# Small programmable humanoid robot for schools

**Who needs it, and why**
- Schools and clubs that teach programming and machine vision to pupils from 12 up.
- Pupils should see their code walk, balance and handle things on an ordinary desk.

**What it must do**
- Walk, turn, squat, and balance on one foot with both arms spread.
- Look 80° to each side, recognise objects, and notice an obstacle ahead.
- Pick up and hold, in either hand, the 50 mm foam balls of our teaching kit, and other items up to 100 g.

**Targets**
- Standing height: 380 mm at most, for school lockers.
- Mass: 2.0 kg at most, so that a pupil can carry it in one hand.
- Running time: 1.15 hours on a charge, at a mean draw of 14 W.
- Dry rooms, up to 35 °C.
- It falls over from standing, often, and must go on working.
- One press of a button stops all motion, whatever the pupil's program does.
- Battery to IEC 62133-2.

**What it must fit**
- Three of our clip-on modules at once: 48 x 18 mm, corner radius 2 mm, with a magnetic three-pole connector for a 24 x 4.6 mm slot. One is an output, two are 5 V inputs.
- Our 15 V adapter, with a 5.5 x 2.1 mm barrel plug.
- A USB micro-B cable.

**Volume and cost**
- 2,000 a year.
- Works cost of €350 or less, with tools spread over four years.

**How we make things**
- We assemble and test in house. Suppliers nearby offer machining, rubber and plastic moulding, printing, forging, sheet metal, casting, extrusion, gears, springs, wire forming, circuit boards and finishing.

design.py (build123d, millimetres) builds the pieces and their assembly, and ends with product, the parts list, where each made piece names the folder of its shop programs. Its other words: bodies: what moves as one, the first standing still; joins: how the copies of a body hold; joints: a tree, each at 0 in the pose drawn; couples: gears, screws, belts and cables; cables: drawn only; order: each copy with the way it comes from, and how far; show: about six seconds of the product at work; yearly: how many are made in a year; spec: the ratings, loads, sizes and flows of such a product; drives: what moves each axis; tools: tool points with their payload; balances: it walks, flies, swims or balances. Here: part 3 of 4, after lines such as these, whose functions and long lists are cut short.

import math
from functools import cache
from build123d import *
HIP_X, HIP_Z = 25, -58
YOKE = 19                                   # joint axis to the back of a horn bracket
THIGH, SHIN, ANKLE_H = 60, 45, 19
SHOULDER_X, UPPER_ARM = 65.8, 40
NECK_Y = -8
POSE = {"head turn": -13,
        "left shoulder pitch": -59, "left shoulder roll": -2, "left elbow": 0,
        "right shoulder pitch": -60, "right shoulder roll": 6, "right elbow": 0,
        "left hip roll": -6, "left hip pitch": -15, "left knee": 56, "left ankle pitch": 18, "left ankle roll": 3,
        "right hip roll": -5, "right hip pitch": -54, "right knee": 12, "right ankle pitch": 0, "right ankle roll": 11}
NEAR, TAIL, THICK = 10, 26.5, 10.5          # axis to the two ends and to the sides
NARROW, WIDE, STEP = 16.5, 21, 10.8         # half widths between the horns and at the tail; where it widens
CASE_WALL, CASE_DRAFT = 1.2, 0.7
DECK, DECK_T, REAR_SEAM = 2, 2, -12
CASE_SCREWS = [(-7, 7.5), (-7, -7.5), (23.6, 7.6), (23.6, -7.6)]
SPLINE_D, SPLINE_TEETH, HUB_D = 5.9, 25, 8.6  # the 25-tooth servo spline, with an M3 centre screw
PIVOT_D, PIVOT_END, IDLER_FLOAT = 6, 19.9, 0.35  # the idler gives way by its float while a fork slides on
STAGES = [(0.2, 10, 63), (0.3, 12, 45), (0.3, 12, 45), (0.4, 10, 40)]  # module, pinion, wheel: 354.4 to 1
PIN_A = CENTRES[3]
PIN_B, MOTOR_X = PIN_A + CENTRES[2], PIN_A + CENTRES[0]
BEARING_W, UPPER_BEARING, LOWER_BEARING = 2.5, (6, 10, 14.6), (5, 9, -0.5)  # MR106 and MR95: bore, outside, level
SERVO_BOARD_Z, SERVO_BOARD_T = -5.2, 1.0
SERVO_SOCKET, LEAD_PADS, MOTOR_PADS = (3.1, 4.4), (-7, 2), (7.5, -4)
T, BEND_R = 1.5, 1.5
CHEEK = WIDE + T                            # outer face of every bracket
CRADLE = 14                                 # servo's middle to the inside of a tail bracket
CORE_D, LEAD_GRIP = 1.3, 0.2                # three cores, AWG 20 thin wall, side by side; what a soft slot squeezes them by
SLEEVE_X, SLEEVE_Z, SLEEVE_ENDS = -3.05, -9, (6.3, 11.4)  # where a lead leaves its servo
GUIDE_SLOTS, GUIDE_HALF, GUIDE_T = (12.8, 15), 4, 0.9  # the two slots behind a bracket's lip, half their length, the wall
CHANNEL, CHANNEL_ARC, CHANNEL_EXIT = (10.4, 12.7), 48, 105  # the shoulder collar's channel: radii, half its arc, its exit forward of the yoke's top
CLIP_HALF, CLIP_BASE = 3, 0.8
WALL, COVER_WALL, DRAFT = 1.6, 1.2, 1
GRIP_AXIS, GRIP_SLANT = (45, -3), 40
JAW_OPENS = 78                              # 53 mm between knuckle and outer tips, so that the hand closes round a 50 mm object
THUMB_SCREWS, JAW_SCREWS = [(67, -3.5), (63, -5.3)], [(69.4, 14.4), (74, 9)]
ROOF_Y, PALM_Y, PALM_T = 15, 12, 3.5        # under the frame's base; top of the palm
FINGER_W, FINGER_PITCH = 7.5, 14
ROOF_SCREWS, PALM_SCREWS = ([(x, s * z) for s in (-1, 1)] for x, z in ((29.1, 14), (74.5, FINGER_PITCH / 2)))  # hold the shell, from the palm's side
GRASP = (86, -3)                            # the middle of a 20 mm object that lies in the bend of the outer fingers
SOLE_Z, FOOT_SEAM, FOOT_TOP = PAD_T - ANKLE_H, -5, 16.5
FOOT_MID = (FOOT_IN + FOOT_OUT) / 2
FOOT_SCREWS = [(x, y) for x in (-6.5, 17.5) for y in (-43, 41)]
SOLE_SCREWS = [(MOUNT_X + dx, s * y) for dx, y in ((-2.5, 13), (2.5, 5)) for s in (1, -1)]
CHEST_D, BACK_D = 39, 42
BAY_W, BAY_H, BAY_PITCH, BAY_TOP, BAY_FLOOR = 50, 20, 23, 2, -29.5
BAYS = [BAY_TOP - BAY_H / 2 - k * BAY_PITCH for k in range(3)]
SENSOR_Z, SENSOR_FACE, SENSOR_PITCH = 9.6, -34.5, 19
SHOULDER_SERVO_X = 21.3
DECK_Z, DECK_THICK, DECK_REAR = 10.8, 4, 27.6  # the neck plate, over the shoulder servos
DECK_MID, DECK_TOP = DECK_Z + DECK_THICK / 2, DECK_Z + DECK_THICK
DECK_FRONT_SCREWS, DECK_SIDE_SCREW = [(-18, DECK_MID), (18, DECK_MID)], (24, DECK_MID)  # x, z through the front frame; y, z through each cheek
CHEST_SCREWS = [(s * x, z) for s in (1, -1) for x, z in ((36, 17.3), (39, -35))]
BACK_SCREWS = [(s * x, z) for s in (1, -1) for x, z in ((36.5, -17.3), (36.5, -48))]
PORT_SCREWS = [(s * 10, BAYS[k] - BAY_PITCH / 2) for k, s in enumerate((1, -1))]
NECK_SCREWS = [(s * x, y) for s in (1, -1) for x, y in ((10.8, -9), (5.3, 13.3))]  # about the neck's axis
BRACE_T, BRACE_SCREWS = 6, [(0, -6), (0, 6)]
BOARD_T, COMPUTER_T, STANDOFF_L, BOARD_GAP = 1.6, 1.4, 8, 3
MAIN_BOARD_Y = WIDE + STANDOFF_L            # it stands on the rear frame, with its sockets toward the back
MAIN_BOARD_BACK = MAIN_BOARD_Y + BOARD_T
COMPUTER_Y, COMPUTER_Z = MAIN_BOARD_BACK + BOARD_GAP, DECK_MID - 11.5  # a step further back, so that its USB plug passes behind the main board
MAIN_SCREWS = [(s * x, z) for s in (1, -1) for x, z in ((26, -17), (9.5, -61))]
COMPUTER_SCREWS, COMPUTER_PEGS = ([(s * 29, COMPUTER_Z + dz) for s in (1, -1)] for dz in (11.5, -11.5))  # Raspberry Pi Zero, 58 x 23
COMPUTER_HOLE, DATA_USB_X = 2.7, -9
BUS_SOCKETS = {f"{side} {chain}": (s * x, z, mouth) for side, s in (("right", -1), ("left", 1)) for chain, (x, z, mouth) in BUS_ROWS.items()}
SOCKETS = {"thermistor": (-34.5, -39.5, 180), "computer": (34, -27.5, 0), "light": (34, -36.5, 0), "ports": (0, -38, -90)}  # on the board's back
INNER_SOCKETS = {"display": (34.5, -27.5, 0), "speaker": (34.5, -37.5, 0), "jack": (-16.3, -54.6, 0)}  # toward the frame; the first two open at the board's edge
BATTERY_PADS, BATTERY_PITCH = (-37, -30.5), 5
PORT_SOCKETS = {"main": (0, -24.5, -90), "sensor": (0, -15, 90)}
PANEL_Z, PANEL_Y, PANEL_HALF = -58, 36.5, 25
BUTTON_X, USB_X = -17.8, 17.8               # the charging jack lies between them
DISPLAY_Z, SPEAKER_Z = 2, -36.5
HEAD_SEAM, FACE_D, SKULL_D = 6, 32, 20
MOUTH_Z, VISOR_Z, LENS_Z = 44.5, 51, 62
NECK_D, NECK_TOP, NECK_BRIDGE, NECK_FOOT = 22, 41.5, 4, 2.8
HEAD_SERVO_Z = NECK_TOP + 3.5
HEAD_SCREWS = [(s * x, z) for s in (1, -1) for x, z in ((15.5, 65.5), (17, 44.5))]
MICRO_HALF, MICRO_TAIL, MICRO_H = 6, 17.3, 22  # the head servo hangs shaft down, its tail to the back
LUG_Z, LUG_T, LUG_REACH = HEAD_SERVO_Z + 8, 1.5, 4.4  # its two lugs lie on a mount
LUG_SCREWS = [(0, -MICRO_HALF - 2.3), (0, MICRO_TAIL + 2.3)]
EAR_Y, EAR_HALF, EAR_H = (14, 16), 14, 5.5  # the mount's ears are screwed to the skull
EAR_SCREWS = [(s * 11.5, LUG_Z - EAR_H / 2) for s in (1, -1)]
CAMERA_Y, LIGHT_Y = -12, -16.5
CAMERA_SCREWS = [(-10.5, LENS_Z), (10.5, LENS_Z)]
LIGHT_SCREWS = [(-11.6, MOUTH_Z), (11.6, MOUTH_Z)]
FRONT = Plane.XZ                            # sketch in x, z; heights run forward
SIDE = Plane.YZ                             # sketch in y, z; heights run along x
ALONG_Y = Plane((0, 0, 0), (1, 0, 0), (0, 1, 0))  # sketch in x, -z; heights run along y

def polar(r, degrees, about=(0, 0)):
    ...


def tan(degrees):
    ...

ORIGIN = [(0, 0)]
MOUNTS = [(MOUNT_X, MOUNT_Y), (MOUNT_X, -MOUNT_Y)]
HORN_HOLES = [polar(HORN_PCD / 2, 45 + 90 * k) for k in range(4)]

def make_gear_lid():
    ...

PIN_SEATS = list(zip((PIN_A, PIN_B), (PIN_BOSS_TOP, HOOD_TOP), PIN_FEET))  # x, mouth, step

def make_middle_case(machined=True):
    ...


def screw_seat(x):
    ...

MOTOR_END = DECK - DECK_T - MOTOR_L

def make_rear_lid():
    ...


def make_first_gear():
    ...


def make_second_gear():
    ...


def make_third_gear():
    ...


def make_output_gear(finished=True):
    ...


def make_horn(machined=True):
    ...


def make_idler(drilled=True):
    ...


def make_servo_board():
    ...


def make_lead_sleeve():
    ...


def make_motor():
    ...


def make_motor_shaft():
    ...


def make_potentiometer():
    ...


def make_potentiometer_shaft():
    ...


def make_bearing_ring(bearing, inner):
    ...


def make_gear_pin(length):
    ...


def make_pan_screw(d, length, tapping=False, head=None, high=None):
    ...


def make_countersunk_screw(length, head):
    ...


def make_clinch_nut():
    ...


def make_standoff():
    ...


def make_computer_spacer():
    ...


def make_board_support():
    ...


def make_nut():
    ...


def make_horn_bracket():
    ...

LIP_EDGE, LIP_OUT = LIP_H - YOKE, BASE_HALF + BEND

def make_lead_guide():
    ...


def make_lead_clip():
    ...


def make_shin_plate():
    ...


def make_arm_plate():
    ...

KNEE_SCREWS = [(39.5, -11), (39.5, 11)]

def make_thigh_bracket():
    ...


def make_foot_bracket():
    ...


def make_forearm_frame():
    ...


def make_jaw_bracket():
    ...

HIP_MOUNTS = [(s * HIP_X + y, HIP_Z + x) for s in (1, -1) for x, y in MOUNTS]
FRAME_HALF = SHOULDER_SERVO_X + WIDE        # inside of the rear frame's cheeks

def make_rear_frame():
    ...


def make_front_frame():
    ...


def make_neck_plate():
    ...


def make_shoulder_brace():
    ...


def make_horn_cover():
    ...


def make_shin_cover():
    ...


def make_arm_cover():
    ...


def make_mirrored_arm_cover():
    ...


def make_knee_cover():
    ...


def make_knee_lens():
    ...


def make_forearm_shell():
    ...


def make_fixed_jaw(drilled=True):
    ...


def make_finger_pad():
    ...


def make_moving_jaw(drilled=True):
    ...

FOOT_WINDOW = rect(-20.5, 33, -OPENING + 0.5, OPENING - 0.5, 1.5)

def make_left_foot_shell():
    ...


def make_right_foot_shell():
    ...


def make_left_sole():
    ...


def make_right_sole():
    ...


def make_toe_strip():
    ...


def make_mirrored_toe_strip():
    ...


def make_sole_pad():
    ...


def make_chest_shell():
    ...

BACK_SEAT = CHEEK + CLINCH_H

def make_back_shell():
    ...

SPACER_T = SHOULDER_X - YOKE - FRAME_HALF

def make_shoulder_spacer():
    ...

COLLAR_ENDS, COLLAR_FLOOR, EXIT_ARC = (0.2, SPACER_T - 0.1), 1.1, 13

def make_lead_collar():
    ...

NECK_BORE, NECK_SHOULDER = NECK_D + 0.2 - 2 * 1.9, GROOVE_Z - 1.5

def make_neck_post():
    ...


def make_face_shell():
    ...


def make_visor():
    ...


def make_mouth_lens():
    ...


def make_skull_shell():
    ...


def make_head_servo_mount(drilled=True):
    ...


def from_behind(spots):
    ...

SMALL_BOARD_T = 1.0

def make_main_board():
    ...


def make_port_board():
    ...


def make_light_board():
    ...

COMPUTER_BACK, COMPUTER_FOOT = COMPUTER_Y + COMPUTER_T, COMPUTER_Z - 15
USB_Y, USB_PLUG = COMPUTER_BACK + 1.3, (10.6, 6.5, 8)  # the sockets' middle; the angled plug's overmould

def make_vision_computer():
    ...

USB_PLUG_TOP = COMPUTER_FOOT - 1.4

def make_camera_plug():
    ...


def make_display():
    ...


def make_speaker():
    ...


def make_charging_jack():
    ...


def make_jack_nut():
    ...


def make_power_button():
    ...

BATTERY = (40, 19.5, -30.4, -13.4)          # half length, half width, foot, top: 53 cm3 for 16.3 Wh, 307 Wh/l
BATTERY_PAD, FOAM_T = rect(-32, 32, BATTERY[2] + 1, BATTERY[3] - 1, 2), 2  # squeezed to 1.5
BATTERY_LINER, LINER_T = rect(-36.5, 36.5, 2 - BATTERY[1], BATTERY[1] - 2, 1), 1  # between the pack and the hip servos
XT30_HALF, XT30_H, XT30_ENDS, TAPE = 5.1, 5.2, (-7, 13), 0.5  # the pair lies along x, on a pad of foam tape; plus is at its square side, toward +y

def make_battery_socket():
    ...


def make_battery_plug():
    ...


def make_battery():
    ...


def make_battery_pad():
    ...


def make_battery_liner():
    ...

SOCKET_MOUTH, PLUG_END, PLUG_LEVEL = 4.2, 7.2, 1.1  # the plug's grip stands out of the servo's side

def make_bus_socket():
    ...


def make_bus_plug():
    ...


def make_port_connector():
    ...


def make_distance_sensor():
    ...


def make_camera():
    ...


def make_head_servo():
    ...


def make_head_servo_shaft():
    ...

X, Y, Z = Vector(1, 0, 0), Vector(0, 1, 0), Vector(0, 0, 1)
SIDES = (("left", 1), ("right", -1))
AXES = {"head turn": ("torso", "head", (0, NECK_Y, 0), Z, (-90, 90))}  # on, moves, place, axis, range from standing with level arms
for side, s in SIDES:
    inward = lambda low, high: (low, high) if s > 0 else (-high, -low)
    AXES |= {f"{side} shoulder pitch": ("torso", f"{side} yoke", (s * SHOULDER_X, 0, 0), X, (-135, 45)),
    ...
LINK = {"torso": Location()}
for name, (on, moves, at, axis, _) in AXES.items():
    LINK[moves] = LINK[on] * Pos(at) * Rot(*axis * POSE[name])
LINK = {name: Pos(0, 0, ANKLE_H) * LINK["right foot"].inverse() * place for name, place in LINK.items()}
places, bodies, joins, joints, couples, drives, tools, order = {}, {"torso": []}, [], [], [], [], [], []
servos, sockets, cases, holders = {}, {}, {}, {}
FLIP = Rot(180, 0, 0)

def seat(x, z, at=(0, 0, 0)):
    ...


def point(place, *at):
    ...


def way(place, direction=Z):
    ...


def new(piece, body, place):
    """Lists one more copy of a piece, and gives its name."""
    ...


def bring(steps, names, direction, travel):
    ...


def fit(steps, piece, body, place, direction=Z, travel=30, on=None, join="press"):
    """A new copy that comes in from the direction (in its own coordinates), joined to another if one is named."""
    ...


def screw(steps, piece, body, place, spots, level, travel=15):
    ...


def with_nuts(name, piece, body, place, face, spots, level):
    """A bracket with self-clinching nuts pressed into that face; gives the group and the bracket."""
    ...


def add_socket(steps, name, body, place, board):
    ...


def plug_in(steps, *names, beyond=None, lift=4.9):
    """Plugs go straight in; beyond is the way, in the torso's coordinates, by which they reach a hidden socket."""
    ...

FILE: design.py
def on_case(x, z, turn=0, side=0):
    """A place on the drafted wall of a servo's case: on the side of its window (0), on its nose (90) or opposite the window (180)."""
    seam = DECK if z > DECK else REAR_SEAM
    return Rot(0, 0, side) * Pos(x, (NEAR if side == 90 else THICK) - (z - seam) * tan(CASE_DRAFT), z) * Rot(CASE_DRAFT - 90, 0, 0) * Rot(0, 0, turn)


def add_clip(steps, name, servo, x, z, turn=0, side=0):
    body, case = servos[servo][:2]
    holders[name] = (body, case * on_case(x, z, turn, side))
    fit(steps, "Lead clip", *holders[name], travel=4, on=cases[servo][z > DECK], join="glue")


def add_guide(steps, body, bracket, place, toward):
    """On that lip of a horn bracket which lies toward the direction given."""
    holders[body] = (body, place if Vector(way(place, Y)).dot(Vector(way(LINK[body], toward))) > 0 else place * FLIP)
    fit(steps, "Lead guide", *holders[body], X, 30, bracket, "glue")


def group(name, steps):
    order.append({"group": name, "steps": steps})
    return ["@" + name]


def hinge(name, on, moves, place, axis=Z, **more):
    joints.append({"name": name, "type": "hinge", "on": on, "moves": moves, "at": point(place, 0, 0, 0), "axis": way(place, axis), **more})
    return joints[-1]


for name, (on, moves, _, axis, travel) in AXES.items():
    hinge(name, on, moves, LINK[moves], axis, range=[v - POSE[name] for v in travel])


def build_servo(name, body, case, idler=True):
    """One main servo for that joint, its case on body at the place given. Its horn lines up with the joint's other link."""
    joint, steps = next(j for j in joints if j["name"] == name), []
    driven = joint["moves"] if body == joint["on"] else joint["on"]
    sense = round(Vector(joint["axis"]).dot(Vector(way(case)))) * (1 if body == joint["on"] else -1)
    across = Vector(way(case.inverse() * LINK[driven], X if abs(Vector(way(LINK[driven], X)).dot(Vector(way(case)))) < 0.5 else Y))
    horn = math.degrees(math.atan2(across.Y, across.X))
    tooth = 360 / SPLINE_TEETH
    angle = horn + tooth * round((-sense * sum(joint["range"]) / 2 - horn) / tooth)  # the stop lug stands amid its track at mid range
    output = case * Rot(0, 0, angle)

    middle = fit(steps, "Servo middle case", body, case)
    lower = [new("Lower bearing outer ring", body, case), new("Lower bearing inner ring", driven, case)]
    bring(steps, lower, way(case), 10)
    for piece, (x, _, step) in zip(("Long gear pin", "Short gear pin"), PIN_SEATS):
        fit(steps, piece, body, case * Pos(x, 0, step), travel=8, on=middle)
    train, names = [], [f"{name} {n}" for n in ("motor", "first gear", "second gear", "third gear")]
    for (_, pinion, wheel), x, wheel_x in zip(STAGES[::-1], (PIN_A, PIN_B, PIN_A, MOTOR_X), (0, PIN_A, PIN_B, PIN_A)):
        toward = 0 if x > wheel_x else 180
        angle = (toward + 180 + (180 - wheel * (angle - toward)) / pinion) % 360
        train.insert(0, case * Pos(x, 0, 0) * Rot(0, 0, angle))
    motor = [new("Servo motor", body, case * Pos(MOTOR_X, 0, 0)), new("Servo motor shaft and pinion", names[0], train[0])]
    bring(steps, motor, way(case, -Z), 20)
    joins.append([motor[0], middle, "glue"])  # heat-conducting epoxy, on its face and at the ribs
    gears = [motor[1], *(fit(steps, f"{n} gear", b, p, travel=16) for n, b, p in zip(("First", "Second", "Third"), names[1:], train[1:])), fit(steps, "Output gear", driven, output, travel=18)]
    upper = [new("Upper bearing outer ring", body, case), new("Upper bearing inner ring", driven, case)]
    bring(steps, upper, way(case), 10)
    soldered = []
    board = fit(soldered, "Servo board", body, case * Pos(0, 0, SERVO_BOARD_Z) * FLIP)
    pot = [new("Potentiometer", body, case), new("Potentiometer shaft", driven, output)]
    bring(soldered, pot, way(case), 8)
    add_socket(soldered, name, body, case * Pos(*SERVO_SOCKET, SERVO_BOARD_Z - SERVO_BOARD_T) * FLIP, board)
    bring(steps, group(f"{name} board", soldered), way(case, -Z), 18)
    # The output gear centres the potentiometer, its pocket keys it, and the rear lid squeezes its board. So the servo keeps its zero, and the board comes out with the lid off.
    joins.append([pot[0], board, "solder"])
    fit(steps, "Lead sleeve", body, case, -Z, 10, middle, "glue")
    lid = fit(steps, "Servo gear lid", body, case, travel=22)
    fit(steps, "Servo rear lid", body, case, -Z, 12)
    bring(steps, [new("Case screw", body, case * Pos(x, y, screw_seat(x)) * FLIP) for x, y in CASE_SCREWS], way(case, -Z), 30)
    fit(steps, "Servo horn", driven, case * Rot(0, 0, horn), travel=8, on=gears[4])
    if idler:
        fit(steps, "Servo idler", driven, case * Rot(0, 0, horn), -Z, 8)
        screw(steps, "Idler screw", body, case * FLIP, ORIGIN, PIVOT_END)
    # The outer rings are a light push fit, held along the axis by the shoulders of case and shaft
    joins.extend([[lower[0], middle, "press"], [upper[0], lid, "press"], [lower[1], gears[4], "press"], [upper[1], gears[4], "press"]])
    for k in (3, 2, 1, 0):
        hinge(names[k], body, names[k], train[k])
        couples.append({"follows": names[k], "drive": names[k + 1] if k < 3 else name, "ratio": -STAGES[k][2] / STAGES[k][1] * (sense if k == 3 else 1), "between": gears[k:k + 2]})
    drives.append({"joint": name, "by": motor, "rated": 0.6, "peak": 1.27, "speed": 461, "brake": False})
    servos[name], cases[name] = (body, case, driven, case * Rot(0, 0, horn)), (middle, lid)
    return group(f"{name} servo", steps)


def screw_horns(steps, name):
    """Screws the link that a servo drives to its horn and idler."""
    driven, horn = servos[name][2:]
    screw(steps, "Centre screw, thread lock", driven, horn, ORIGIN, WIDE)
    screw(steps, "Bracket screw, thread lock", driven, horn, HORN_HOLES, CHEEK)
    screw(steps, "Bracket screw, thread lock", driven, horn * FLIP, HORN_HOLES, CHEEK)


def screw_tail(steps, name):
    body, case = servos[name][:2]
    for face in (case, case * FLIP):
        screw(steps, "Tail screw", body, face, MOUNTS, CHEEK)


def build_cross(body):
    """Two horn brackets, back to back and crossed; gives the group and the pitch bracket with its place."""
    steps, s = [], 1 if "left" in body else -1
    upper, lower = LINK[body] * seat(Z, s * X if "ankle" in body else Y), LINK[body] * seat(-Z, Y if "ankle" in body else s * X, (0, 0, -2 * YOKE))
    brackets = [(fit(steps, "Horn bracket", body, place, X), place) for place in (upper, lower)]
    middle = LINK[body] * Pos(0, 0, -YOKE)
    screw(steps, "Horn screw, thread lock", body, middle, HORN_HOLES, T)
    screw(steps, "Nut", body, middle * FLIP, HORN_HOLES, T)
    add_guide(steps, body, *brackets["hip" in body], Y)
    return group(f"{body} cross", steps), brackets["hip" in body]


def build_foot(side, s):
    steps, body = [], f"{side} foot"
    foot, title = LINK[body], side.title()
    outward = lambda spots: [(s * x, -y) for x, y in spots]  # as seen from below
    bring(steps, build_servo(f"{side} ankle roll", body, foot * seat(s * X, s * Y)), None, 0)
    cradle = foot * seat(Z, s * Y)
    bring(steps, with_nuts(f"{body} bracket", "Foot bracket", body, cradle, cradle * SIDE.location, SOLE_SCREWS, -CRADLE)[0], way(cradle, -X), 30)
    screw_tail(steps, f"{side} ankle roll")
    cross, bracket = build_cross(f"{side} ankle")
    bring(steps, cross, way(LINK[f"{side} ankle"]), 30)
    screw_horns(steps, f"{side} ankle roll")
    sole = fit(steps, f"{title} sole", body, foot, -Z)
    screw(steps, "Sole screw, nylon patch", body, foot * FLIP, outward(SOLE_SCREWS), -SOLE_Z)
    aside = (FOOT_WINDOW[0][0] + FOOT_WINDOW[1][0]) / 2 + YOKE * tan(s * POSE[f"{side} ankle roll"])  # the window passes along the leaning cross
    steps.append({"put": [new(f"{title} foot shell", body, foot)], "path": [way(foot, 12 * Z), way(foot, -aside * s * X), way(LINK[f"{side} ankle"], 50 * Z)]})
    screw(steps, "Shell screw", body, foot * FLIP, outward(FOOT_SCREWS), 1.5 - FOOT_SEAM, 25)
    fit(steps, "Toe strip" if s > 0 else "Mirrored toe strip", body, foot, -Y, 10, sole, "glue")
    fit(steps, "Sole pad", body, foot * Pos((s - 1) * FOOT_MID, 0, -ANKLE_H), -Z, 10, sole, "glue")
    return group(body, steps), bracket


def build_thigh(side, s):
    steps, body = [], f"{side} thigh"
    thigh = LINK[body] * seat(Y, -X)
    cover = fit(steps, "Knee cover", body, thigh)
    fit(steps, "Knee lens", body, thigh, -X, 10, cover, "glue")
    fit(steps, "Thigh bracket", body, thigh, X, 35)
    screw(steps, "Tail screw", body, thigh * SIDE.location, KNEE_SCREWS, -CRADLE, 30)
    for name, case in ((f"{side} hip pitch", seat(-Z, X)), (f"{side} knee", seat(Z, -X, (0, 0, -THIGH)))):
        bring(steps, build_servo(name, body, LINK[body] * case), way(thigh, X), 30)
        screw_tail(steps, name)
    add_clip(steps, body, f"{side} hip pitch", 22.5, -3)
    add_clip(steps, f"{body} top", f"{side} hip pitch", 0, 6, -s * 90)
    return group(body, steps)


def build_plated_link(body, name, case, piece, horn_end):
    """A servo with a side plate on each face of its tail; gives the group and the plates with their places."""
    steps = []
    bring(steps, build_servo(name, body, case), None, 0)
    plates = [(fit(steps, piece, body, face * Pos(0, 0, WIDE), travel=10), face) for face in (horn_end, horn_end * FLIP)]
    screw_tail(steps, name)
    return group(body, steps), plates


def build_leg(side, s):
    steps, shin = [], LINK[f"{side} shin"]
    bring(steps, build_thigh(side, s), None, 0)
    link, plates = build_plated_link(f"{side} shin", f"{side} ankle pitch", shin * seat(Z, -X, (0, 0, -SHIN)), "Shin plate", shin * seat(-Z, s * X))
    bring(steps, link, way(shin, -Z), 30)
    screw_horns(steps, f"{side} knee")
    add_clip(steps, f"{side} shin", f"{side} ankle pitch", 21.5, -7)
    foot, ankle = build_foot(side, s)
    bring(steps, foot, way(LINK[f"{side} ankle"], -Z), 30)
    screw_horns(steps, f"{side} ankle pitch")
    cross, hip = build_cross(f"{side} hip")
    bring(steps, cross, way(LINK[f"{side} hip"]), 30)
    screw_horns(steps, f"{side} hip pitch")
    plug_in(steps, *(f"{side} {name}" for name in ("knee", "ankle pitch")))
    for piece, body, (bracket, place) in (("Horn cover", "hip", hip), ("Shin cover", "shin", plates[0]), ("Horn cover", "ankle", ankle)):
        fit(steps, piece, f"{side} {body}", place, travel=10, on=bracket, join="snap")
    return group(f"{side} leg", steps)


def build_forearm(side, s):
    steps, thumb, fingers, body, jaw = [], [], [], f"{side} forearm", f"{side} jaw"
    arm = LINK[jaw] = LINK[body] * seat(s * X, -s * Y)
    hinge(f"{side} gripper", body, jaw, arm * Pos(*GRIP_AXIS, 0), -Z, range=[0, JAW_OPENS])
    from_the_palm = arm * ALONG_Y.location * FLIP

    def screw_cheeks(steps, body, spots):
        for face, flip in ((arm, 1), (arm * FLIP, -1)):
            screw(steps, "Tail screw", body, face, [(x, flip * y) for x, y in spots], CHEEK)
    fit(steps, "Forearm frame", body, arm)
    bring(steps, build_servo(f"{side} elbow", body, arm), way(arm, -X), 30)
    screw_tail(steps, f"{side} elbow")
    case = arm * Pos(*GRIP_AXIS, 0) * Rot(0, 0, GRIP_SLANT)
    bring(steps, build_servo(f"{side} gripper", body, case), way(case, X), 45)
    screw_tail(steps, f"{side} gripper")
    fit(thumb, "Jaw bracket", jaw, arm)
    fit(thumb, "Moving jaw", jaw, arm, Y, 20)
    screw_cheeks(thumb, jaw, THUMB_SCREWS)
    bring(steps, group(jaw, thumb), way(arm, Vector(*polar(1, -46))), 30)
    screw_horns(steps, f"{side} gripper")
    plug_in(steps, f"{side} elbow")
    palm = fit(fingers, "Fixed jaw", body, arm)
    for k in (-1, 0, 1):
        fit(fingers, "Finger pad", body, arm * Pos(0, 0, k * FINGER_PITCH), -Y, 15, palm, "glue")
    bring(steps, group(f"{side} fingers", fingers), way(arm, Y), 30)
    screw_cheeks(steps, body, JAW_SCREWS)
    fit(steps, "Forearm shell", body, arm, Y, 40)
    screw(steps, "Tail screw", body, from_the_palm, ROOF_SCREWS, -ROOF_Y, 40)
    screw(steps, "Shell screw", body, from_the_palm, PALM_SCREWS, PALM_T - PALM_Y, 30)
    tools.append({"on": palm, "at": point(arm, *GRASP, 0), "payload_kg": 0.1})
    return group(body, steps)


def build_arm(side, s):
    steps, body = [], f"{side} upper arm"
    link, plates = build_plated_link(body, f"{side} shoulder roll", LINK[body] * seat(s * X, -s * Y), "Arm plate", LINK[body] * seat(-s * X, s * Y, (s * UPPER_ARM, 0, 0)))
    bring(steps, link, None, 0)
    bring(steps, build_forearm(side, s), way(LINK[f"{side} forearm"], s * X), 35)
    screw_horns(steps, f"{side} elbow")
    plug_in(steps, f"{side} shoulder roll")
    for piece, (plate, place) in zip(("Arm cover", "Mirrored arm cover"), plates):
        fit(steps, piece, body, place, on=plate, join="snap")
    return group(f"{side} arm", steps)


BEHIND = seat(-X, Y)                        # z runs backward, y up


def on_main_board(x, z, mouth):
    return LINK["torso"] * BEHIND * Pos(-x, z, MAIN_BOARD_BACK) * Rot(0, 0, 270 - mouth)


def build_neck():
    steps, torso, neck = [], LINK["torso"], LINK["torso"] * Pos(0, NECK_Y, 0)
    fit(steps, "Neck plate", "torso", torso)
    post = fit(steps, "Neck post", "torso", neck)
    screw(steps, "Neck plate screw, nylon patch", "torso", neck, NECK_SCREWS, DECK_TOP + NECK_FOOT, 35)
    mounted, head = [], LINK["head"]
    fit(mounted, "Head servo mount", "head", head)
    servo = [new("Head servo", "head", head), new("Head servo shaft", "torso", neck)]
    bring(mounted, servo, way(head), 20)
    screw(mounted, "Board screw", "head", head, LUG_SCREWS, LUG_Z + LUG_T, 20)
    bring(steps, group("head servo", mounted), way(neck), 15)
    joins.append([servo[1], post, "press"])
    screw(steps, "Neck screw, nylon patch", "torso", neck * FLIP, ORIGIN, NECK_BRIDGE - NECK_TOP, 40)
    drives.append({"joint": "head turn", "by": servo, "rated": 0.08, "peak": 0.22, "speed": 461, "brake": False})
    return group("neck", steps)


def build_chest():
    steps, torso = [], LINK["torso"]
    chest = fit(steps, "Chest shell", "torso", torso)
    fit(steps, "Distance sensor", "torso", torso, Y, 40, chest, "glue")
    floor, ports = torso * Pos(0, BAY_FLOOR + WALL, 0), []
    board = fit(ports, "Port board", "torso", floor * BEHIND)
    for z in BAYS:
        fit(ports, "Port connector", "torso", floor * Pos(0, 0, z) * FRONT.location, travel=8, on=board, join="solder")
    bring(steps, group("ports", ports), way(torso, Y), 35)
    screw(steps, "Board screw", "torso", floor * BEHIND, from_behind(PORT_SCREWS), SMALL_BOARD_T)
    return group("chest", steps)

def build_main_board():
    steps, back = [], LINK["torso"] * BEHIND * Pos(0, 0, MAIN_BOARD_BACK)
    face = LINK["torso"] * FRONT.location * Pos(0, 0, -MAIN_BOARD_BACK)
    main = fit(steps, "Main board", "torso", face)
    fit(steps, "Power button", "torso", back * Pos(-BUTTON_X, PANEL_Z, 0), travel=8, on=main, join="solder")
    for name, spot in BUS_SOCKETS.items():
        add_socket(steps, name, "torso", on_main_board(*spot), main)
    fit(steps, "Charging jack", "torso", back * Pos(0, PANEL_Z, 0))
    fit(steps, "Jack nut", "torso", face * Pos(0, PANEL_Z, BOARD_T) * Rot(0, 0, 30), travel=20)
    supports = [fit(steps, "Board support", "torso", back * Pos(x, z, 0), travel=8, on=main, join="snap") for x, z in COMPUTER_PEGS]
    return group("main board", steps), supports


def fit_electronics(steps, battery_socket):
    """Both boards stand on the frame, and every lead is plugged in with the back off."""
    torso, back = LINK["torso"], LINK["torso"] * BEHIND
    board, supports = build_main_board()
    bring(steps, board, way(back), 30)
    screw(steps, "Frame screw, nylon patch", "torso", back, MAIN_SCREWS, MAIN_BOARD_BACK)
    plug_in(steps, *BUS_SOCKETS, beyond=15 * Y)
    screw(steps, "Computer spacer", "torso", back, COMPUTER_SCREWS, DECK_REAR)
    computer = fit(steps, "Vision computer", "torso", torso, Y, 15)
    joins.extend([computer, support, "snap"] for support in supports)
    screw(steps, "Computer screw, nylon patch", "torso", back, COMPUTER_SCREWS, COMPUTER_BACK)
    steps.append({"put": [new("Camera plug", "torso", torso)], "path": [way(torso, -6 * Z), way(torso, 15 * Y)]})
    joins.append([steps[-1]["put"][0], computer, "press"])
    steps.append({"put": [new("Battery plug", *holders["battery"])], "path": [way(holders["battery"][1], -6 * X), way(torso, -25 * X)]})
    joins.append([steps[-1]["put"][0], battery_socket, "press"])


def build_back():
    steps, torso = [], LINK["torso"]
    inside = torso * FRONT.location * Pos(0, 0, WALL - BACK_D)
    back = fit(steps, "Back shell", "torso", torso)
    fit(steps, "Display", "torso", torso, -Y, 45, back, "glue")
    fit(steps, "Speaker", "torso", inside * Pos(0, SPEAKER_Z, 0), Z, 45, back, "glue")
    for name, x, z, turn in (("display", 17, -19, -90), ("speaker", 18, -37, 0)):
        holders[name] = ("torso", inside * Pos(x, z, 0) * Rot(0, 0, turn))
        fit(steps, "Lead clip", *holders[name], travel=45, on=back, join="glue")
    return group("back", steps)


def build_face():
    steps, head = [], LINK["head"]
    face = fit(steps, "Face shell", "head", head)
    fit(steps, "Visor", "head", head, -Y, 35, face, "glue")
    fit(steps, "Mouth lens", "head", head, -Y, 10, face, "glue")
    fit(steps, "Light board", "head", head * FRONT.location * Pos(0, 0, -LIGHT_Y - SMALL_BOARD_T), -Z)
    screw(steps, "Board screw", "head", head * BEHIND, LIGHT_SCREWS, LIGHT_Y + SMALL_BOARD_T)
    fit(steps, "Camera", "head", head, Y)
    screw(steps, "Board screw", "head", head * BEHIND, CAMERA_SCREWS, CAMERA_Y + 1)
    return group("face", steps)


def build_robot():
    steps, torso, head = [], LINK["torso"], LINK["head"]
    front, back = torso * FRONT.location, torso * BEHIND
    rear, frame = with_nuts("rear frame", "Rear frame", "torso", torso, back, BACK_SCREWS, CHEEK)
    bring(steps, rear, None, 0)
    for x, z in MAIN_SCREWS:                # clinched like the nuts
        fit(steps, "Standoff", "torso", back * Pos(x, z, WIDE), -Z, 30, frame)
    shoulders = []
    fit(shoulders, "Shoulder brace", "torso", torso)
    for side, s in SIDES:
        case = torso * seat(Y, s * X, (s * SHOULDER_SERVO_X, 0, 0))
        bring(shoulders, build_servo(f"{side} shoulder pitch", "torso", case, idler=False), way(case), 10)
    bring(steps, group("shoulders", shoulders), way(front), 40)
    for side, s in SIDES:
        screw(steps, "Countersunk screw", "torso", servos[f"{side} shoulder pitch"][1], MOUNTS, CHEEK)
        bring(steps, build_servo(f"{side} hip roll", "torso", torso * seat(Z, -s * Y, (s * HIP_X, 0, HIP_Z))), way(torso, -Y), 50)
        for name, z in (("hip pitch lead", -1.9), ("knee lead", 8)):
            add_clip(steps, f"{side} {name}", f"{side} hip roll", 1, z)
        add_clip(steps, f"{side} arm lead", f"{side} shoulder pitch", s * 3, -2, 90, 90)
    screw(steps, "Tail screw", "torso", back, HIP_MOUNTS, CHEEK)
    bring(steps, build_neck(), way(torso), 25)
    plug_in(steps, "left shoulder pitch")   # the head servo's lead
    for side, s in SIDES:
        screw(steps, "Neck plate screw, nylon patch", "torso", torso * seat(Y, s * X), [(DECK_SIDE_SCREW[0], s * DECK_MID)], FRAME_HALF + T)
        yoke, horn = f"{side} yoke", servos[f"{side} shoulder pitch"][3]
        screw(steps, "Centre screw, thread lock", yoke, horn, ORIGIN, WIDE)
        spacer = fit(steps, "Shoulder spacer", yoke, horn * Pos(0, 0, WIDE), travel=10)
        holders[f"{side} collar"] = (yoke, LINK[yoke] * Rot(CHANNEL_EXIT + EXIT_ARC - CHANNEL_ARC, 0, 0) * seat(Z, s * X, (s * (FRAME_HALF - SHOULDER_X), 0, 0)))
        fit(steps, "Lead collar", *holders[f"{side} collar"], travel=10, on=spacer, join="glue")
        place = LINK[yoke] * seat(s * X, -Y)
        bracket = fit(steps, "Horn bracket", yoke, place, X, 10)
        add_guide(steps, yoke, bracket, place, Z)
        screw(steps, "Shoulder screw, thread lock", yoke, horn, HORN_HOLES, WIDE + SPACER_T + T, 35)
        bring(steps, build_arm(side, s), way(LINK[f"{side} upper arm"], s * X), 30)
        screw_horns(steps, f"{side} shoulder roll")
        for face in (place, place * FLIP):
            fit(steps, "Horn cover", yoke, face, travel=10, on=bracket, join="snap")
    foam = fit(steps, "Battery pad", "torso", front * Pos(0, 0, -WIDE), Z, 50, frame, "glue")
    pack = []
    battery = fit(pack, "Battery", "torso", torso, on=foam, join="glue")  # self-adhesive foam, which peels off when the pack is changed
    fit(pack, "Battery liner", "torso", torso * Pos(0, 0, BATTERY[2] - LINER_T), -Z, 10, battery, "glue")
    bring(steps, group("battery", pack), way(front), 45)
    fit(steps, "Battery pad", "torso", front * Pos(0, 0, WIDE - FOAM_T), Z, 10, battery, "glue")
    holders["battery"] = ("torso", servos["right hip roll"][1] * on_case(-13.5, DECK, 90, 180))
    socket = fit(steps, "Battery socket", *holders["battery"], travel=15, on=cases["right hip roll"][0], join="glue")
    fit(steps, "Front frame", "torso", torso, -Y, 35)
    screw(steps, "Tail screw", "torso", front, HIP_MOUNTS, CHEEK)
    screw(steps, "Horn screw, thread lock", "torso", front, BRACE_SCREWS + DECK_FRONT_SCREWS, CHEEK)
    for side, s in SIDES:
        bring(steps, build_leg(side, s), way(LINK[f"{side} hip"], -Z), 25)
        screw_horns(steps, f"{side} hip roll")
        plug_in(steps, f"{side} hip roll", beyond=-50 * Y, lift=9.3)
    bring(steps, build_chest(), way(front), 45)
    screw(steps, "Tail screw", "torso", back, CHEST_SCREWS, -WIDE, 55)
    fit(steps, "Skull shell", "head", head, Y)
    screw(steps, "Tail screw", "head", head * FRONT.location, EAR_SCREWS, -EAR_Y[0], 35)
    bring(steps, build_face(), way(head, -Y), 35)
    screw(steps, "Shell screw", "head", head * BEHIND, HEAD_SCREWS, HEAD_SEAM + 1.5, 30)
    fit_electronics(steps, socket)
    bring(steps, build_back(), way(back), 45)
    screw(steps, "Frame screw, nylon patch", "torso", back, BACK_SCREWS, BACK_SEAT + 1.5, 25)
    order.extend(steps)


# ================================================================ Leads
cables = []
BLACK_WIRE, RED_WIRE, GREY_WIRE = "#1e1e1e rubber", "#b02018 rubber", "#b8b8b8 plastic"
PAIR, SERVO_LEAD = (RED_WIRE, BLACK_WIRE), (BLACK_WIRE,) * 3


def stations(body, *spots, place=None, across=X):
    """Points (x, y, z), or (x, y, z, direction), in the coordinates of a link or of the place given; the cores lie side by side along across."""
    return [(body, place or LINK[body], Vector(*spot[:3]), spot[3:], across) for spot in spots]


def lead(d, finishes, *runs):
    """Cores side by side, each on its own pole at both ends, where across runs from the first pole to the last. The sharpest twist goes the way round that brings them out so."""
    route, twists, sense = [], [0], 1
    for body, place, at, heading, across in (station for run in runs for station in run):
        spot, side = Vector(point(place, *at)), Vector(way(place, across))
        if route:
            onward = (spot - route[-1][1]).normalized()
            before, after = (v - onward * v.dot(onward) for v in (route[-1][2], side))
            sense = math.copysign(1, before.dot(after))
            twists.append(before.get_angle(after * sense))
        route.append((body, spot, side * sense, [way(place, v) for v in heading]))
    if sense < 0:
        turn = twists.index(max(twists))
        route[turn:] = [(body, spot, -side, heading) for body, spot, side, heading in route[turn:]]
    for k, finish in enumerate(finishes):
        aside = d * (k - (len(finishes) - 1) / 2)
        cables.append({"d": d, "finish": finish, "through": [[body, [round(v, 3) for v in spot + side * aside], *heading] for body, spot, side, heading in route]})


def into(name):
    _, body, place = sockets[name]
    return stations(body, (0, -PLUG_END, PLUG_LEVEL, Y), place=place, across=X * 2 / CORE_D)


def main_mouth(name, depth=2.5, pitch=1, level=1.5):
    level, pitch = (-BOARD_T - level, -pitch) if name in INNER_SOCKETS else (level, pitch)
    return stations("torso", (0, -depth, level, Y), place=on_main_board(*(SOCKETS | INNER_SOCKETS)[name]), across=X * pitch)


def clipped(name, sense=1):
    body, place = holders[name]
    return stations(body, *((sense * x, 0, CLIP_BASE + 0.6, sense * X) for x in (-CLIP_HALF, CLIP_HALF)), place=place, across=Y)


def guided(body, slot, toward):
    """Through a slot of the guide on that link, toward the direction given."""
    place = holders[body][1]
    sense = round(Vector(way(place)).dot(Vector(way(LINK[body], toward))))
    return stations(body, *((LIP_EDGE - 1.5 * CORE_D, GUIDE_SLOTS[slot], sense * z, sense * Z) for z in (-GUIDE_HALF, GUIDE_HALF)), place=place)


def wire_servo(name, upstream, *runs):
    """The two motor wires, and the flat three-core lead that runs to the socket upstream."""
    body, case = servos[name][:2]
    face, inside = SERVO_BOARD_Z - SERVO_BOARD_T, lambda across, *spots: stations(body, *spots, place=case, across=across)
    lead(0.7, PAIR, inside(Y * 2 / 0.7, (*MOTOR_PADS, face, -Z)), inside(Y, (10, -6.6, -11), (13.6, -7, -17)), inside(Y * 5, (13.6, -3, -18.7)), inside(Y * 11, (MOTOR_X - 2, 0, MOTOR_END, Z)))
    lead(CORE_D, SERVO_LEAD, inside(Y * 2 / CORE_D, (*LEAD_PADS, face, -Z)), inside(Z, (-4.8, 3, SLEEVE_Z), *((SLEEVE_X, y, SLEEVE_Z, Y) for y in SLEEVE_ENDS)), *runs, into(upstream))


def wire_leg(side, s):
    """Each lead is held on both sides of every joint that it crosses, and bows between."""
    foot, ankle, shin, thigh, hip = (f"{side} {n}" for n in ("foot", "ankle", "shin", "thigh", "hip"))
    torso, lip = lambda *spots, across=X: stations("torso", *((s * x, y, HIP_Z + z) for x, y, z in spots), across=across), -2 * YOKE - LIP_EDGE
    round_the_servo = stations(foot, (-s * 7, -s * 7, -13.2), (-s * 12.8, 2 - s * 4, -9), (-s * 15, 7, -1), (-s * 18, 12, 6), across=Y)
    wire_servo(f"{side} ankle roll", f"{side} ankle pitch", round_the_servo, stations(ankle, (-s * 17, 16.5, -21), (-s * 12, 14.2, -15.5), across=Z), guided(ankle, 0, s * X),
               stations(ankle, (s * 12, 15.5, -14.5), (s * 15, 23, -13), (s * 7, 25, -12), across=Z), stations(ankle, (6.5, 16, -11.5)), stations(shin, (7.3, 13.9, 1 - SHIN), across=Z))
    wire_servo(f"{side} ankle pitch", f"{side} knee", stations(shin, (11.5, 13.2, -1 - SHIN), (12.5, 11.4, 7 - SHIN), (9, 11.3, 14 - SHIN)), clipped(shin),
               stations(shin, (3, 13.6, -15)), stations(thigh, (-5.3, 16.7, -3.5 - THIGH), across=Y), stations(thigh, (0, 15.8, 2.5 - THIGH), (5.5, 15, 3 - THIGH), across=Z))
    hip_bow = lambda k: [*stations(hip, (s * (4 + 3 * k), 17.5 + 1.5 * k, lip - 1.9), (s * (9 + 3 * k), 24 + 2.5 * k, lip - 1)), *stations(hip, (s * (14 + 2.5 * k), 21 + 2 * k, lip + 1), (s * (11 + k), 14.2 + 2.3 * k, lip + 2), across=Z)]
    # Under the hip roll servo a lead bows further in, unless its clip lies far forward, which gives it the length.
    hip_rise = lambda k, y, inward=2.5: [*stations(hip, (-s * 9, 13.1 + 2.2 * k, lip + 2.6), across=Z), *stations(hip, (-s * 14, 12.8 + 2.6 * k, lip + 5.5)), *stations(hip, (-s * 13, 10.5 + 4 * k, -12.5), across=Y),
                                         *torso((6.5 - 1.5 * k - inward, 8 + 5 * k, -9), (6 - 1.5 * k - inward, y + 1, -6 - inward / 2), (10.5, y, -5.5), across=Y)]
    over_the_nose = lambda x: stations(thigh, (x, 11.9, 6.8), (x, 9.8, 10.7)) if POSE[f"{side} hip pitch"] < -30 else []
    wire_servo(f"{side} knee", f"{side} leg", stations(thigh, (7, 14, -1 - THIGH), (0, 12.3, 10 - THIGH), (-3, 11.5, -33)), clipped(thigh, -1),
               stations(thigh, (2 - s * 5, 11.3, -13), (5 - s * 9, 11.6, -5.5), (6 - s * 7.5, 12, -1), across=Z), clipped(f"{thigh} top"), stations(thigh, (6 + s * 6.5, 11.9, 0.5), across=Z), over_the_nose(6 + s * 9),
               hip_bow(1), guided(hip, 1, -s * X), hip_rise(1, -8, inward=0) if s > 0 else hip_rise(1, 8), clipped(f"{side} knee lead"), torso((11, 2 - s * 5, 10), (7.5, 12 - s * 3, 9), (7.5, 17, 0), across=Y),
               torso((10, 18.5, -7.5), (12, 24, -9.6), (16, 30, -9.4), (22, 32.6, -5), (24, 31.9, 2)))
    wire_servo(f"{side} hip pitch", f"{side} hip roll", stations(thigh, (s * 2.5 - 9, 13.6, 3), across=Z), over_the_nose(-12.5) or stations(thigh, (s * 6.5 - 9, 12, 1.5), across=Z), hip_bow(0), guided(hip, 0, -s * X),
               hip_rise(0, 2 * s), clipped(f"{side} hip pitch lead"), torso((12, s * 2.5, 8.5), (8.5, s * 5.5, 8), across=Y))
    wire_servo(f"{side} hip roll", f"{side} hip", torso((8, 1 + s * 8.5, -2.5), (2.5, 8 + s * 4, -2), (2.5, 16, -6), across=Z), torso((5, 21, -9.6), (7, 28, -9.6), (10, 33, -7), (11.5, 33.2, -2), (11.5, 31.9, 4)))


def wire_arm(side, s):
    forearm, arm, yoke = (f"{side} {n}" for n in ("forearm", "upper arm", "yoke"))
    torso = lambda *spots, across=X: stations("torso", *((s * x, y, z) for x, y, z in spots), across=across)
    elbow = servos[f"{side} elbow"][1]
    wire_servo(f"{side} gripper", f"{side} elbow", stations(forearm, (32.5, 7.2, -9), (27.5, 12.4, -8), (20, 13.2, -8), (7, 14.4, -9), place=elbow, across=Z))
    wire_servo(f"{side} elbow", f"{side} shoulder roll", stations(forearm, (-2.6, 13.5, -6.5), place=elbow), stations(forearm, (3, 13.2, -2), (3, 13.1, 4.5), (-3, 12.6, 6.5), place=elbow, across=Y),
               stations(arm, (s * 32, -s * 3, 12), (s * 27, -s * 0.5, 11.4), (s * 20, 0, 11.6), (s * 13, 0, 11.2), (s * 8, 0, 12), (s * 4.5, s * 5, 13.8), across=Y))
    r, wall = sum(CHANNEL) / 2, FRAME_HALF - SHOULDER_X
    into_the_collar = stations(yoke, (-s * 17, -6.6, 12.8), (-s * 19.8, -7.8, 10.3), across=(s * X - Y * 0.7 + Z * 0.2) * 0.75)
    round_the_collar = stations(yoke, *((s * (wall + 2.75), *polar(r, 90 + angle)) for angle in (58, 72, 86)), across=X * 0.75)
    out_of_it = stations(yoke, (s * (wall + 0.4), *polar(r, 90 + CHANNEL_EXIT), -s * X), (s * (wall - 3), *polar(14.5, 90 + CHANNEL_EXIT - 8)), across=Z)
    over_the_edge = lambda x: torso((x, 26.8, -11.6), (x, 30, -11.5), (x, 31.8, -14))
    wire_servo(f"{side} shoulder roll", f"{side} arm", stations(arm, (-s * 3.4, s * 9 + 1.5, 13.9)), stations(yoke, (-s * 8, 12 + s * 5, 13), (-s * 10, 19 + s * 4, 15.5), (-s * 14.5, 17 + s * 3.5, 17), (-s * 15.4, 10 + s, 14.2)), guided(yoke, 0, -Y),
               into_the_collar, round_the_collar, out_of_it, torso((37.5, -17.5, 11), (30.5, -18, 14), (27, -14, 6), across=Z), clipped(f"{side} arm lead", 1),
               torso((11, -12, 1), across=Z), torso((7.5, -12, -7), (6.3, -9, -11.3), (6.3, -4, -11.9), (6.3, 10, -11.9)), over_the_edge(6.3))
    over_the_plate = torso((11.3, -1, 13.4), (11.2, 6, 14.2), (11.6, 11, 15.9), (16.8, 26.3, 16), (18.6, 30.3, 14), (18.9, 31.2, 4), (18.9, 31.8, -10))
    under_the_case = [*torso((15, -1.5, -12.2), (17, 3, -12), (18, 8, -12), (17, 17, -12)), *torso((16, 23, -12.7), across=Z), *over_the_edge(18)]  # it turns over behind the battery
    wire_servo(f"{side} shoulder pitch", f"{side} shoulder", over_the_plate if s > 0 else under_the_case)


def wire_torso():
    torso = lambda *spots, across=X: stations("torso", *spots, across=across)
    down_the_neck = lambda x, y: torso((x, NECK_Y + y, NECK_TOP, -Z), (x, NECK_Y + y, NECK_SHOULDER, -Z), (x * 1.5, NECK_Y + y * 0.5, 19))
    inside, ports = BACK_D - WALL, BAY_FLOOR + WALL + SMALL_BOARD_T + 1.5
    signals = lambda cores: (*PAIR, *(GREY_WIRE,) * (cores - 2))
    # The head's three leads are round and fine-stranded, and each hangs in a bow of 30 mm or more over the neck, for the 90 degrees to each side.
    lead(1.1, SERVO_LEAD, stations("head", (MICRO_HALF, 5, HEAD_SERVO_Z + 16, X), (12, 5.5, 59), (14.5, 8, 52), (8, 10, 44.5), across=-Y), down_the_neck(0, 5.2),
         torso((6, -7, 13), (13, -8, 12.5), (14.8, -3, 13.5), (15.5, 0, 16), across=Y), into("left shoulder pitch"))
    lead(0.8, PAIR, stations("head", (0, LIGHT_Y + 2.5, MOUTH_Z - 2.5, -Z), (4, -13, 40.6), (10, -11.5, 44), (12, -6, 46), (7, -7.5, 44), across=-X), down_the_neck(1.6, -5.2),
         torso((-3, -10, 13), (-10.5, -7, 12), (-11, 5, 13.4), (-9.7, 11, 15.7), (0, 24, 15.7), (8, 29.5, 14.5), (24, 28.8, 8.5), (36, 30, 4), (41.5, 30, -10), (41.6, 32, -24), (41.4, 32.2, -33), across=Y), main_mouth("light"))
    wide, _, long = USB_PLUG
    lead(1.8, [BLACK_WIRE], stations("head", (-9.5, CAMERA_Y + 1, LENS_Z - 10.5, Y), (-12.3, -5, 50.5), (-12.5, -6, 45), (-7, -9.5, 44.5)), down_the_neck(-1.6, -5.2),
         torso((-7, -9, 13), (-13.5, -5, 12.3), (-14, 4, 13.7), (-15.3, 11, 16.2), (-28, 22, 16.4), (-35, 30, 15), (-35.5, 35, 4), (-32, 37.5, -8), (-26, 37, -18), (DATA_USB_X - wide / 2 - 4, USB_Y, USB_PLUG_TOP - long + 3, X)))  # the camera's USB cable
    lead(0.8, signals(4), torso((18, COMPUTER_BACK, COMPUTER_Z + 12.5, Y), (21, 37.3, 10.5), across=-X), torso((28, 37.3, 3), (30.5, 37.5, -8), (30, 36.6, -14), (29.5, 33.8, -19), (32, 33.7, -23), across=X), torso((38, 33.6, -24.5), (40.6, 33, -26.5), across=Z), main_mouth("computer"))
    # Only these two leads go with the back. Each is 70 mm long beyond its clip, so that the shell is held 50 mm off; shut, the slack lies folded between the two ribs.
    lead(0.8, (BLACK_WIRE, RED_WIRE, GREY_WIRE, GREY_WIRE), torso((19, inside - 2, DISPLAY_Z - 3, X), (21.5, 39.3, -6), (18, 39.3, -12), across=-Z), clipped("display"),
         torso((19.5, 38.8, -26), (27, 38.6, -26.4), (34, 38.3, -26.8), (35, 37.5, -30.5), (23, 37, -31), (22, 35.6, -27.8), (28, 35.2, -27), (37, 35, -27.5), (42, 32.5, -28), (41.5, 28, -27.5), across=Z), main_mouth("display"))
    lead(0.8, PAIR, torso((9, inside - 2.8, SPEAKER_Z, X), (12, inside - 3.1, SPEAKER_Z), across=Z), clipped("speaker"),
         torso((34, 38.5, -37), (36, 37.8, -40.5), (29, 37.5, -41.8), (22, 37, -40.5), (21, 36, -35), (35, 35, -34.5), (42.3, 33, -37), (41.5, 28, -37.5), across=Z), main_mouth("speaker"))
    lead(1.1, PAIR, torso((0, MAIN_BOARD_BACK - 13, PANEL_Z, -Y), (-0.5, 15, -55), (-2.5, 18, -52.5), (-3.5, 23, -52.5), (-8, 24.5, -53.5), across=Z), main_mouth("jack", SOCKET_MOUTH, 1.8, PLUG_LEVEL))
    (x, z), (_, pair), level = BATTERY_PADS, holders["battery"], TAPE + XT30_H / 2  # AWG 16, by way of the XT30 pair on the right hip's servo
    lead(2.2, PAIR, torso((2 - BATTERY[0], -15, BATTERY[2], -Z), (-38.8, -17, -37), across=-Y), torso((-38.6, -16, -43), across=Y + Z * 0.6), stations("torso", (XT30_ENDS[1], 0, level, -X), place=pair, across=-Y * 5 / 2.2))
    lead(2.2, PAIR, stations("torso", (XT30_ENDS[0], 0, level, -X), place=pair, across=-Y * 5 / 2.2), torso((-38.8, 15, -42.5), (-39.3, 19, -38), (-39.3, 22, -35), across=-Z), torso((x, MAIN_BOARD_Y, z, Y), across=-Z * BATTERY_PITCH / 2.2))
    lead(0.8, (GREY_WIRE,) * 2, torso((2 - BATTERY[0], 4, BATTERY[2], -Z), (-41, 9, -34), (-42, 18, -36), (-41.8, 24, -37.5), (-41.6, 30.5, -39.3), across=Z), main_mouth("thermistor"))
    lead(0.8, signals(6), torso((0, ports, PORT_SOCKETS["main"][1] - 2.5, -Z), (0, -20, -33), (0, -4, -36.5), (0, 14, -46), (0, 23, -49.3), (0, 30.2, -49.8), (0, 32.3, -46.5), across=-X), main_mouth("ports"))
    lead(0.8, signals(3), torso((6, SENSOR_FACE + WALL + 7, SENSOR_Z - 3, Y), (6, -23.8, 2), (4.5, -25, -6), (0, ports, PORT_SOCKETS["sensor"][1] + 2.5, -Z)))


def copies(piece, shape):
    return [place * shape for place in places[piece]]


build_robot()
for side, s in SIDES:
    wire_leg(side, s)
    wire_arm(side, s)
wire_torso()


if __name__ == "__main__":
    assembly = Compound(children=[
        *copies("Servo gear lid", make_gear_lid()),  # Servo gear lid
        *copies("Servo middle case", make_middle_case()),  # Servo middle case
        *copies("Servo rear lid", make_rear_lid()),  # Servo rear lid
        *copies("First gear", make_first_gear()),  # First gear
        *copies("Second gear", make_second_gear()),  # Second gear
        *copies("Third gear", make_third_gear()),  # Third gear
        *copies("Output gear", make_output_gear()),  # Output gear
        *copies("Servo horn", make_horn()),  # Servo horn
        *copies("Servo idler", make_idler()),  # Servo idler
        *copies("Servo board", make_servo_board()),  # Servo board
        *copies("Horn bracket", make_horn_bracket()),  # Horn bracket
        *copies("Shin plate", make_shin_plate()),  # Shin plate
        *copies("Arm plate", make_arm_plate()),  # Arm plate
        *copies("Thigh bracket", make_thigh_bracket()),  # Thigh bracket
        *copies("Foot bracket", make_foot_bracket()),  # Foot bracket
        *copies("Forearm frame", make_forearm_frame()),  # Forearm frame
        *copies("Jaw bracket", make_jaw_bracket()),  # Jaw bracket
        *copies("Shoulder brace", make_shoulder_brace()),  # Shoulder brace
        *copies("Rear frame", make_rear_frame()),  # Rear frame
        *copies("Front frame", make_front_frame()),  # Front frame
        *copies("Neck plate", make_neck_plate()),  # Neck plate
        *copies("Horn cover", make_horn_cover()),  # Horn cover
        *copies("Shin cover", make_shin_cover()),  # Shin cover
        *copies("Arm cover", make_arm_cover()),  # Arm cover
        *copies("Mirrored arm cover", make_mirrored_arm_cover()),  # Mirrored arm cover
        *copies("Knee cover", make_knee_cover()),  # Knee cover
        *copies("Forearm shell", make_forearm_shell()),  # Forearm shell
        *copies("Fixed jaw", make_fixed_jaw()),  # Fixed jaw
        *copies("Moving jaw", make_moving_jaw()),  # Moving jaw
        *copies("Finger pad", make_finger_pad()),  # Finger pad
        *copies("Left foot shell", make_left_foot_shell()),  # Left foot shell
        *copies("Right foot shell", make_right_foot_shell()),  # Right foot shell
        *copies("Left sole", make_left_sole()),  # Left sole
        *copies("Right sole", make_right_sole()),  # Right sole
        *copies("Chest shell", make_chest_shell()),  # Chest shell
        *copies("Back shell", make_back_shell()),  # Back shell
        *copies("Face shell", make_face_shell()),  # Face shell
        *copies("Skull shell", make_skull_shell()),  # Skull shell
        *copies("Knee lens", make_knee_lens()),  # Knee lens
        *copies("Mouth lens", make_mouth_lens()),  # Mouth lens
        *copies("Visor", make_visor()),  # Visor
        *copies("Neck post", make_neck_post()),  # Neck post
        *copies("Shoulder spacer", make_shoulder_spacer()),  # Shoulder spacer
        *copies("Lead sleeve", make_lead_sleeve()),  # Lead sleeve
        *copies("Head servo mount", make_head_servo_mount()),  # Head servo mount
        *copies("Lead guide", make_lead_guide()),  # Lead guide
        *copies("Lead collar", make_lead_collar()),  # Lead collar
        *copies("Toe strip", make_toe_strip()),  # Toe strip
        *copies("Mirrored toe strip", make_mirrored_toe_strip()),  # Mirrored toe strip
        *copies("Sole pad", make_sole_pad()),  # Sole pad
        *copies("Battery pad", make_battery_pad()),  # Battery pad
        *copies("Battery liner", make_battery_liner()),  # Battery liner
        *copies("Main board", make_main_board()),  # Main board
        *copies("Port board", make_port_board()),  # Port board
        *copies("Light board", make_light_board()),  # Light board
        *copies("Servo motor", make_motor()),  # Servo motor
        *copies("Servo motor shaft and pinion", make_motor_shaft()),  # Servo motor shaft and pinion
        *copies("Potentiometer", make_potentiometer()),  # Potentiometer
        *copies("Potentiometer shaft", make_potentiometer_shaft()),  # Potentiometer shaft
        *copies("Upper bearing outer ring", make_bearing_ring(UPPER_BEARING, False)),  # Upper bearing outer ring
        *copies("Upper bearing inner ring", make_bearing_ring(UPPER_BEARING, True)),  # Upper bearing inner ring
        *copies("Lower bearing outer ring", make_bearing_ring(LOWER_BEARING, False)),  # Lower bearing outer ring
        *copies("Lower bearing inner ring", make_bearing_ring(LOWER_BEARING, True)),  # Lower bearing inner ring
        *copies("Long gear pin", make_gear_pin(15)),  # Long gear pin
        *copies("Short gear pin", make_gear_pin(10)),  # Short gear pin
        *copies("Case screw", make_pan_screw(1.7, 25, True)),  # Case screw
        *copies("Tail screw", make_pan_screw(2, 6, True)),  # Tail screw
        *copies("Shell screw", make_pan_screw(2, 8, True)),  # Shell screw
        *copies("Board screw", make_pan_screw(1.7, 5, True)),  # Board screw
        *copies("Bracket screw, thread lock", make_pan_screw(2, 4)),  # Bracket screw, thread lock
        *copies("Horn screw, thread lock", make_pan_screw(2, 5)),  # Horn screw, thread lock
        *copies("Centre screw, thread lock", make_pan_screw(3, 5, head=5.6)),  # Centre screw, thread lock
        *copies("Shoulder screw, thread lock", make_pan_screw(2, 8)),  # Shoulder screw, thread lock
        *copies("Frame screw, nylon patch", make_pan_screw(2, 4)),  # Frame screw, nylon patch
        *copies("Neck screw, nylon patch", make_pan_screw(2, 8)),  # Neck screw, nylon patch
        *copies("Sole screw, nylon patch", make_countersunk_screw(6, 4.48)),  # Sole screw, nylon patch
        *copies("Nut", make_nut()),  # Nut
        *copies("Idler screw", make_pan_screw(2, 5, True, 7, 1)),  # Idler screw
        *copies("Countersunk screw", make_countersunk_screw(6, 3.8)),  # Countersunk screw
        *copies("Clinch nut", make_clinch_nut()),  # Clinch nut
        *copies("Neck plate screw, nylon patch", make_countersunk_screw(6, 3.8)),  # Neck plate screw, nylon patch
        *copies("Computer screw, nylon patch", make_pan_screw(2, 12)),  # Computer screw, nylon patch
        *copies("Standoff", make_standoff()),  # Standoff
        *copies("Computer spacer", make_computer_spacer()),  # Computer spacer
        *copies("Board support", make_board_support()),  # Board support
        *copies("Lead clip", make_lead_clip()),  # Lead clip
        *copies("Camera plug", make_camera_plug()),  # Camera plug
        *copies("Battery socket", make_battery_socket()),  # Battery socket
        *copies("Battery plug", make_battery_plug()),  # Battery plug
        *copies("Head servo", make_head_servo()),  # Head servo
        *copies("Head servo shaft", make_head_servo_shaft()),  # Head servo shaft
        *copies("Bus socket", make_bus_socket()),  # Bus socket
        *copies("Bus plug", make_bus_plug()),  # Bus plug
        *copies("Camera", make_camera()),  # Camera
        *copies("Distance sensor", make_distance_sensor()),  # Distance sensor
        *copies("Port connector", make_port_connector()),  # Port connector
        *copies("Vision computer", make_vision_computer()),  # Vision computer
        *copies("Display", make_display()),  # Display
        *copies("Speaker", make_speaker()),  # Speaker
        *copies("Power button", make_power_button()),  # Power button
        *copies("Charging jack", make_charging_jack()),  # Charging jack
        *copies("Jack nut", make_jack_nut()),  # Jack nut
        *copies("Battery", make_battery()),  # Battery
    ])


def made(folder, material, finish):
    return {"folder": folder, "material": material, "finish": finish}


def unit(name, finish, grams, **more):
    return {"bought": name, "finish": finish, "grams": grams, **more}


def thread(start, end, pitch=0.4, male=True):
    return {"male": male, "d": 2, "pitch": pitch, "from": [0, 0, start], "to": [0, 0, end]}


SHELL, SHEET, GEAR = "PC-ABS", "aluminium 5052-H32", "case-hardening steel 16MnCr5"
WHITE, BLACK, BLUE, GREEN, SATIN = "white plastic", "#2b2b2b plastic", "#0a6fae plastic", "green plastic", "anodised aluminium"
MOTOR = "brushed DC motor 15.5 x 12 x 17, 7.4 V, 27200 rpm, 2.5 ohm, stall 7.7 mN m at 3 A, class F winding, with 10-tooth pinion and suppression capacitor"
POTENTIOMETER = "rotary potentiometer 10 kilohm, 270 degrees, with slit D shaft"
MICRO_SERVO = "micro bus servo 23 x 12 x 25, with lugs, 7.4 V, 0.22 N m, with potentiometer"
pieces = {
    "Servo gear lid": made("gear_lid", "PA6-GF30", BLACK),
    "Servo middle case": made("middle_case", "aluminium A380", "#2b2b2b paint"),
    "Servo rear lid": made("rear_lid", "PA6-GF30", BLACK),
    "First gear": made("first_gear", GEAR, "steel"),
    "Second gear": made("second_gear", GEAR, "steel"),
    "Third gear": made("third_gear", GEAR, "steel"),
    "Output gear": made("output_gear", GEAR, "steel"),
    "Servo horn": made("horn", "aluminium A380", "black paint"),
    "Servo idler": made("idler", "aluminium A380", "black paint"),
    "Servo board": made("servo_board", "FR4", GREEN),
    "Horn bracket": made("horn_bracket", SHEET, SATIN),
    "Shin plate": made("shin_plate", SHEET, SATIN),
    "Arm plate": made("arm_plate", SHEET, SATIN),
    "Thigh bracket": made("thigh_bracket", SHEET, "#2b2b2b aluminium"),
    "Foot bracket": made("foot_bracket", SHEET, SATIN),
    "Forearm frame": made("forearm_frame", SHEET, SATIN),
    "Jaw bracket": made("jaw_bracket", SHEET, "white paint"),
    "Shoulder brace": made("shoulder_brace", SHEET, SATIN),
    "Rear frame": made("rear_frame", SHEET, SATIN),
    "Front frame": made("front_frame", SHEET, SATIN),
    "Neck plate": made("neck_plate", SHEET, SATIN),
    "Horn cover": made("horn_cover", SHELL, WHITE),
    "Shin cover": made("shin_cover", SHELL, WHITE),
    "Arm cover": made("arm_cover", SHELL, WHITE),
    "Mirrored arm cover": made("mirrored_arm_cover", SHELL, WHITE),
    "Knee cover": made("knee_cover", SHELL, WHITE),
    "Forearm shell": made("forearm_shell", SHELL, WHITE),
    "Fixed jaw": made("fixed_jaw", SHELL, WHITE),
    "Moving jaw": made("moving_jaw", SHELL, WHITE),
    "Finger pad": made("finger_pad", "TPU", "#3c3c3c rubber"),
    "Left foot shell": made("left_foot_shell", SHELL, WHITE),
    "Right foot shell": made("right_foot_shell", SHELL, WHITE),
    "Left sole": made("left_sole", SHELL, WHITE),
    "Right sole": made("right_sole", SHELL, WHITE),
    "Chest shell": made("chest_shell", SHELL, WHITE),
    "Back shell": made("back_shell", SHELL, WHITE),
    "Face shell": made("face_shell", SHELL, WHITE),
    "Skull shell": made("skull_shell", SHELL, WHITE),
    "Knee lens": made("knee_lens", "PC", BLUE),
    "Mouth lens": made("mouth_lens", "PC", BLUE),
    "Visor": made("visor", "PC", BLACK),
    "Neck post": made("neck_post", "acetal (POM)", "#8a8a8a plastic"),
    "Shoulder spacer": made("shoulder_spacer", "aluminium A380", "black paint"),
    "Lead sleeve": made("lead_sleeve", "TPU", "black rubber"),
    "Head servo mount": made("head_servo_mount", SHELL, WHITE),
    "Lead guide": made("lead_guide", "TPU", "black rubber"),
    "Lead collar": made("lead_collar", "TPU", "black rubber"),
    "Toe strip": made("toe_strip", "TPU", "#3c3c3c rubber"),
    "Mirrored toe strip": made("mirrored_toe_strip", "TPU", "#3c3c3c rubber"),
    "Sole pad": made("sole_pad", "rubber", "#3c3c3c rubber"),
    "Battery pad": made("battery_pad", "foam", "black foam"),
    "Battery liner": made("battery_liner", "foam", "black foam"),
    "Main board": made("main_board", "FR4", GREEN),
    "Port board": made("port_board", "FR4", GREEN),
    "Light board": made("light_board", "FR4", GREEN),
    "Servo motor": unit(MOTOR, "steel", 13.5),
    "Servo motor shaft and pinion": unit(MOTOR, "brass", 0.18),
    "Potentiometer": unit(POTENTIOMETER, BLACK, 0.8),

    "Potentiometer shaft": unit(POTENTIOMETER, WHITE, 0.1, material="acetal (POM)"),
    "Upper bearing outer ring": unit("ball bearing MR106 6 x 10 x 2.5", "steel", 0.35),
    "Upper bearing inner ring": unit("ball bearing MR106 6 x 10 x 2.5", "steel", 0.2),
    "Lower bearing outer ring": unit("ball bearing MR95 5 x 9 x 2.5", "steel", 0.33),
    "Lower bearing inner ring": unit("ball bearing MR95 5 x 9 x 2.5", "steel", 0.17),
    "Long gear pin": unit("hardened dowel pin ISO 8734 2 m6 x 15", "steel", 0.37, material="bearing steel 100Cr6"),
    "Short gear pin": unit("hardened dowel pin ISO 8734 2 m6 x 10", "steel", 0.25, material="bearing steel 100Cr6"),
    "Case screw": {"bought": "TAPPING 1.7x25"},
    "Tail screw": {"bought": "TAPPING 2x6"},
    "Shell screw": {"bought": "TAPPING 2x8"},
    "Board screw": {"bought": "TAPPING 1.7x5"},
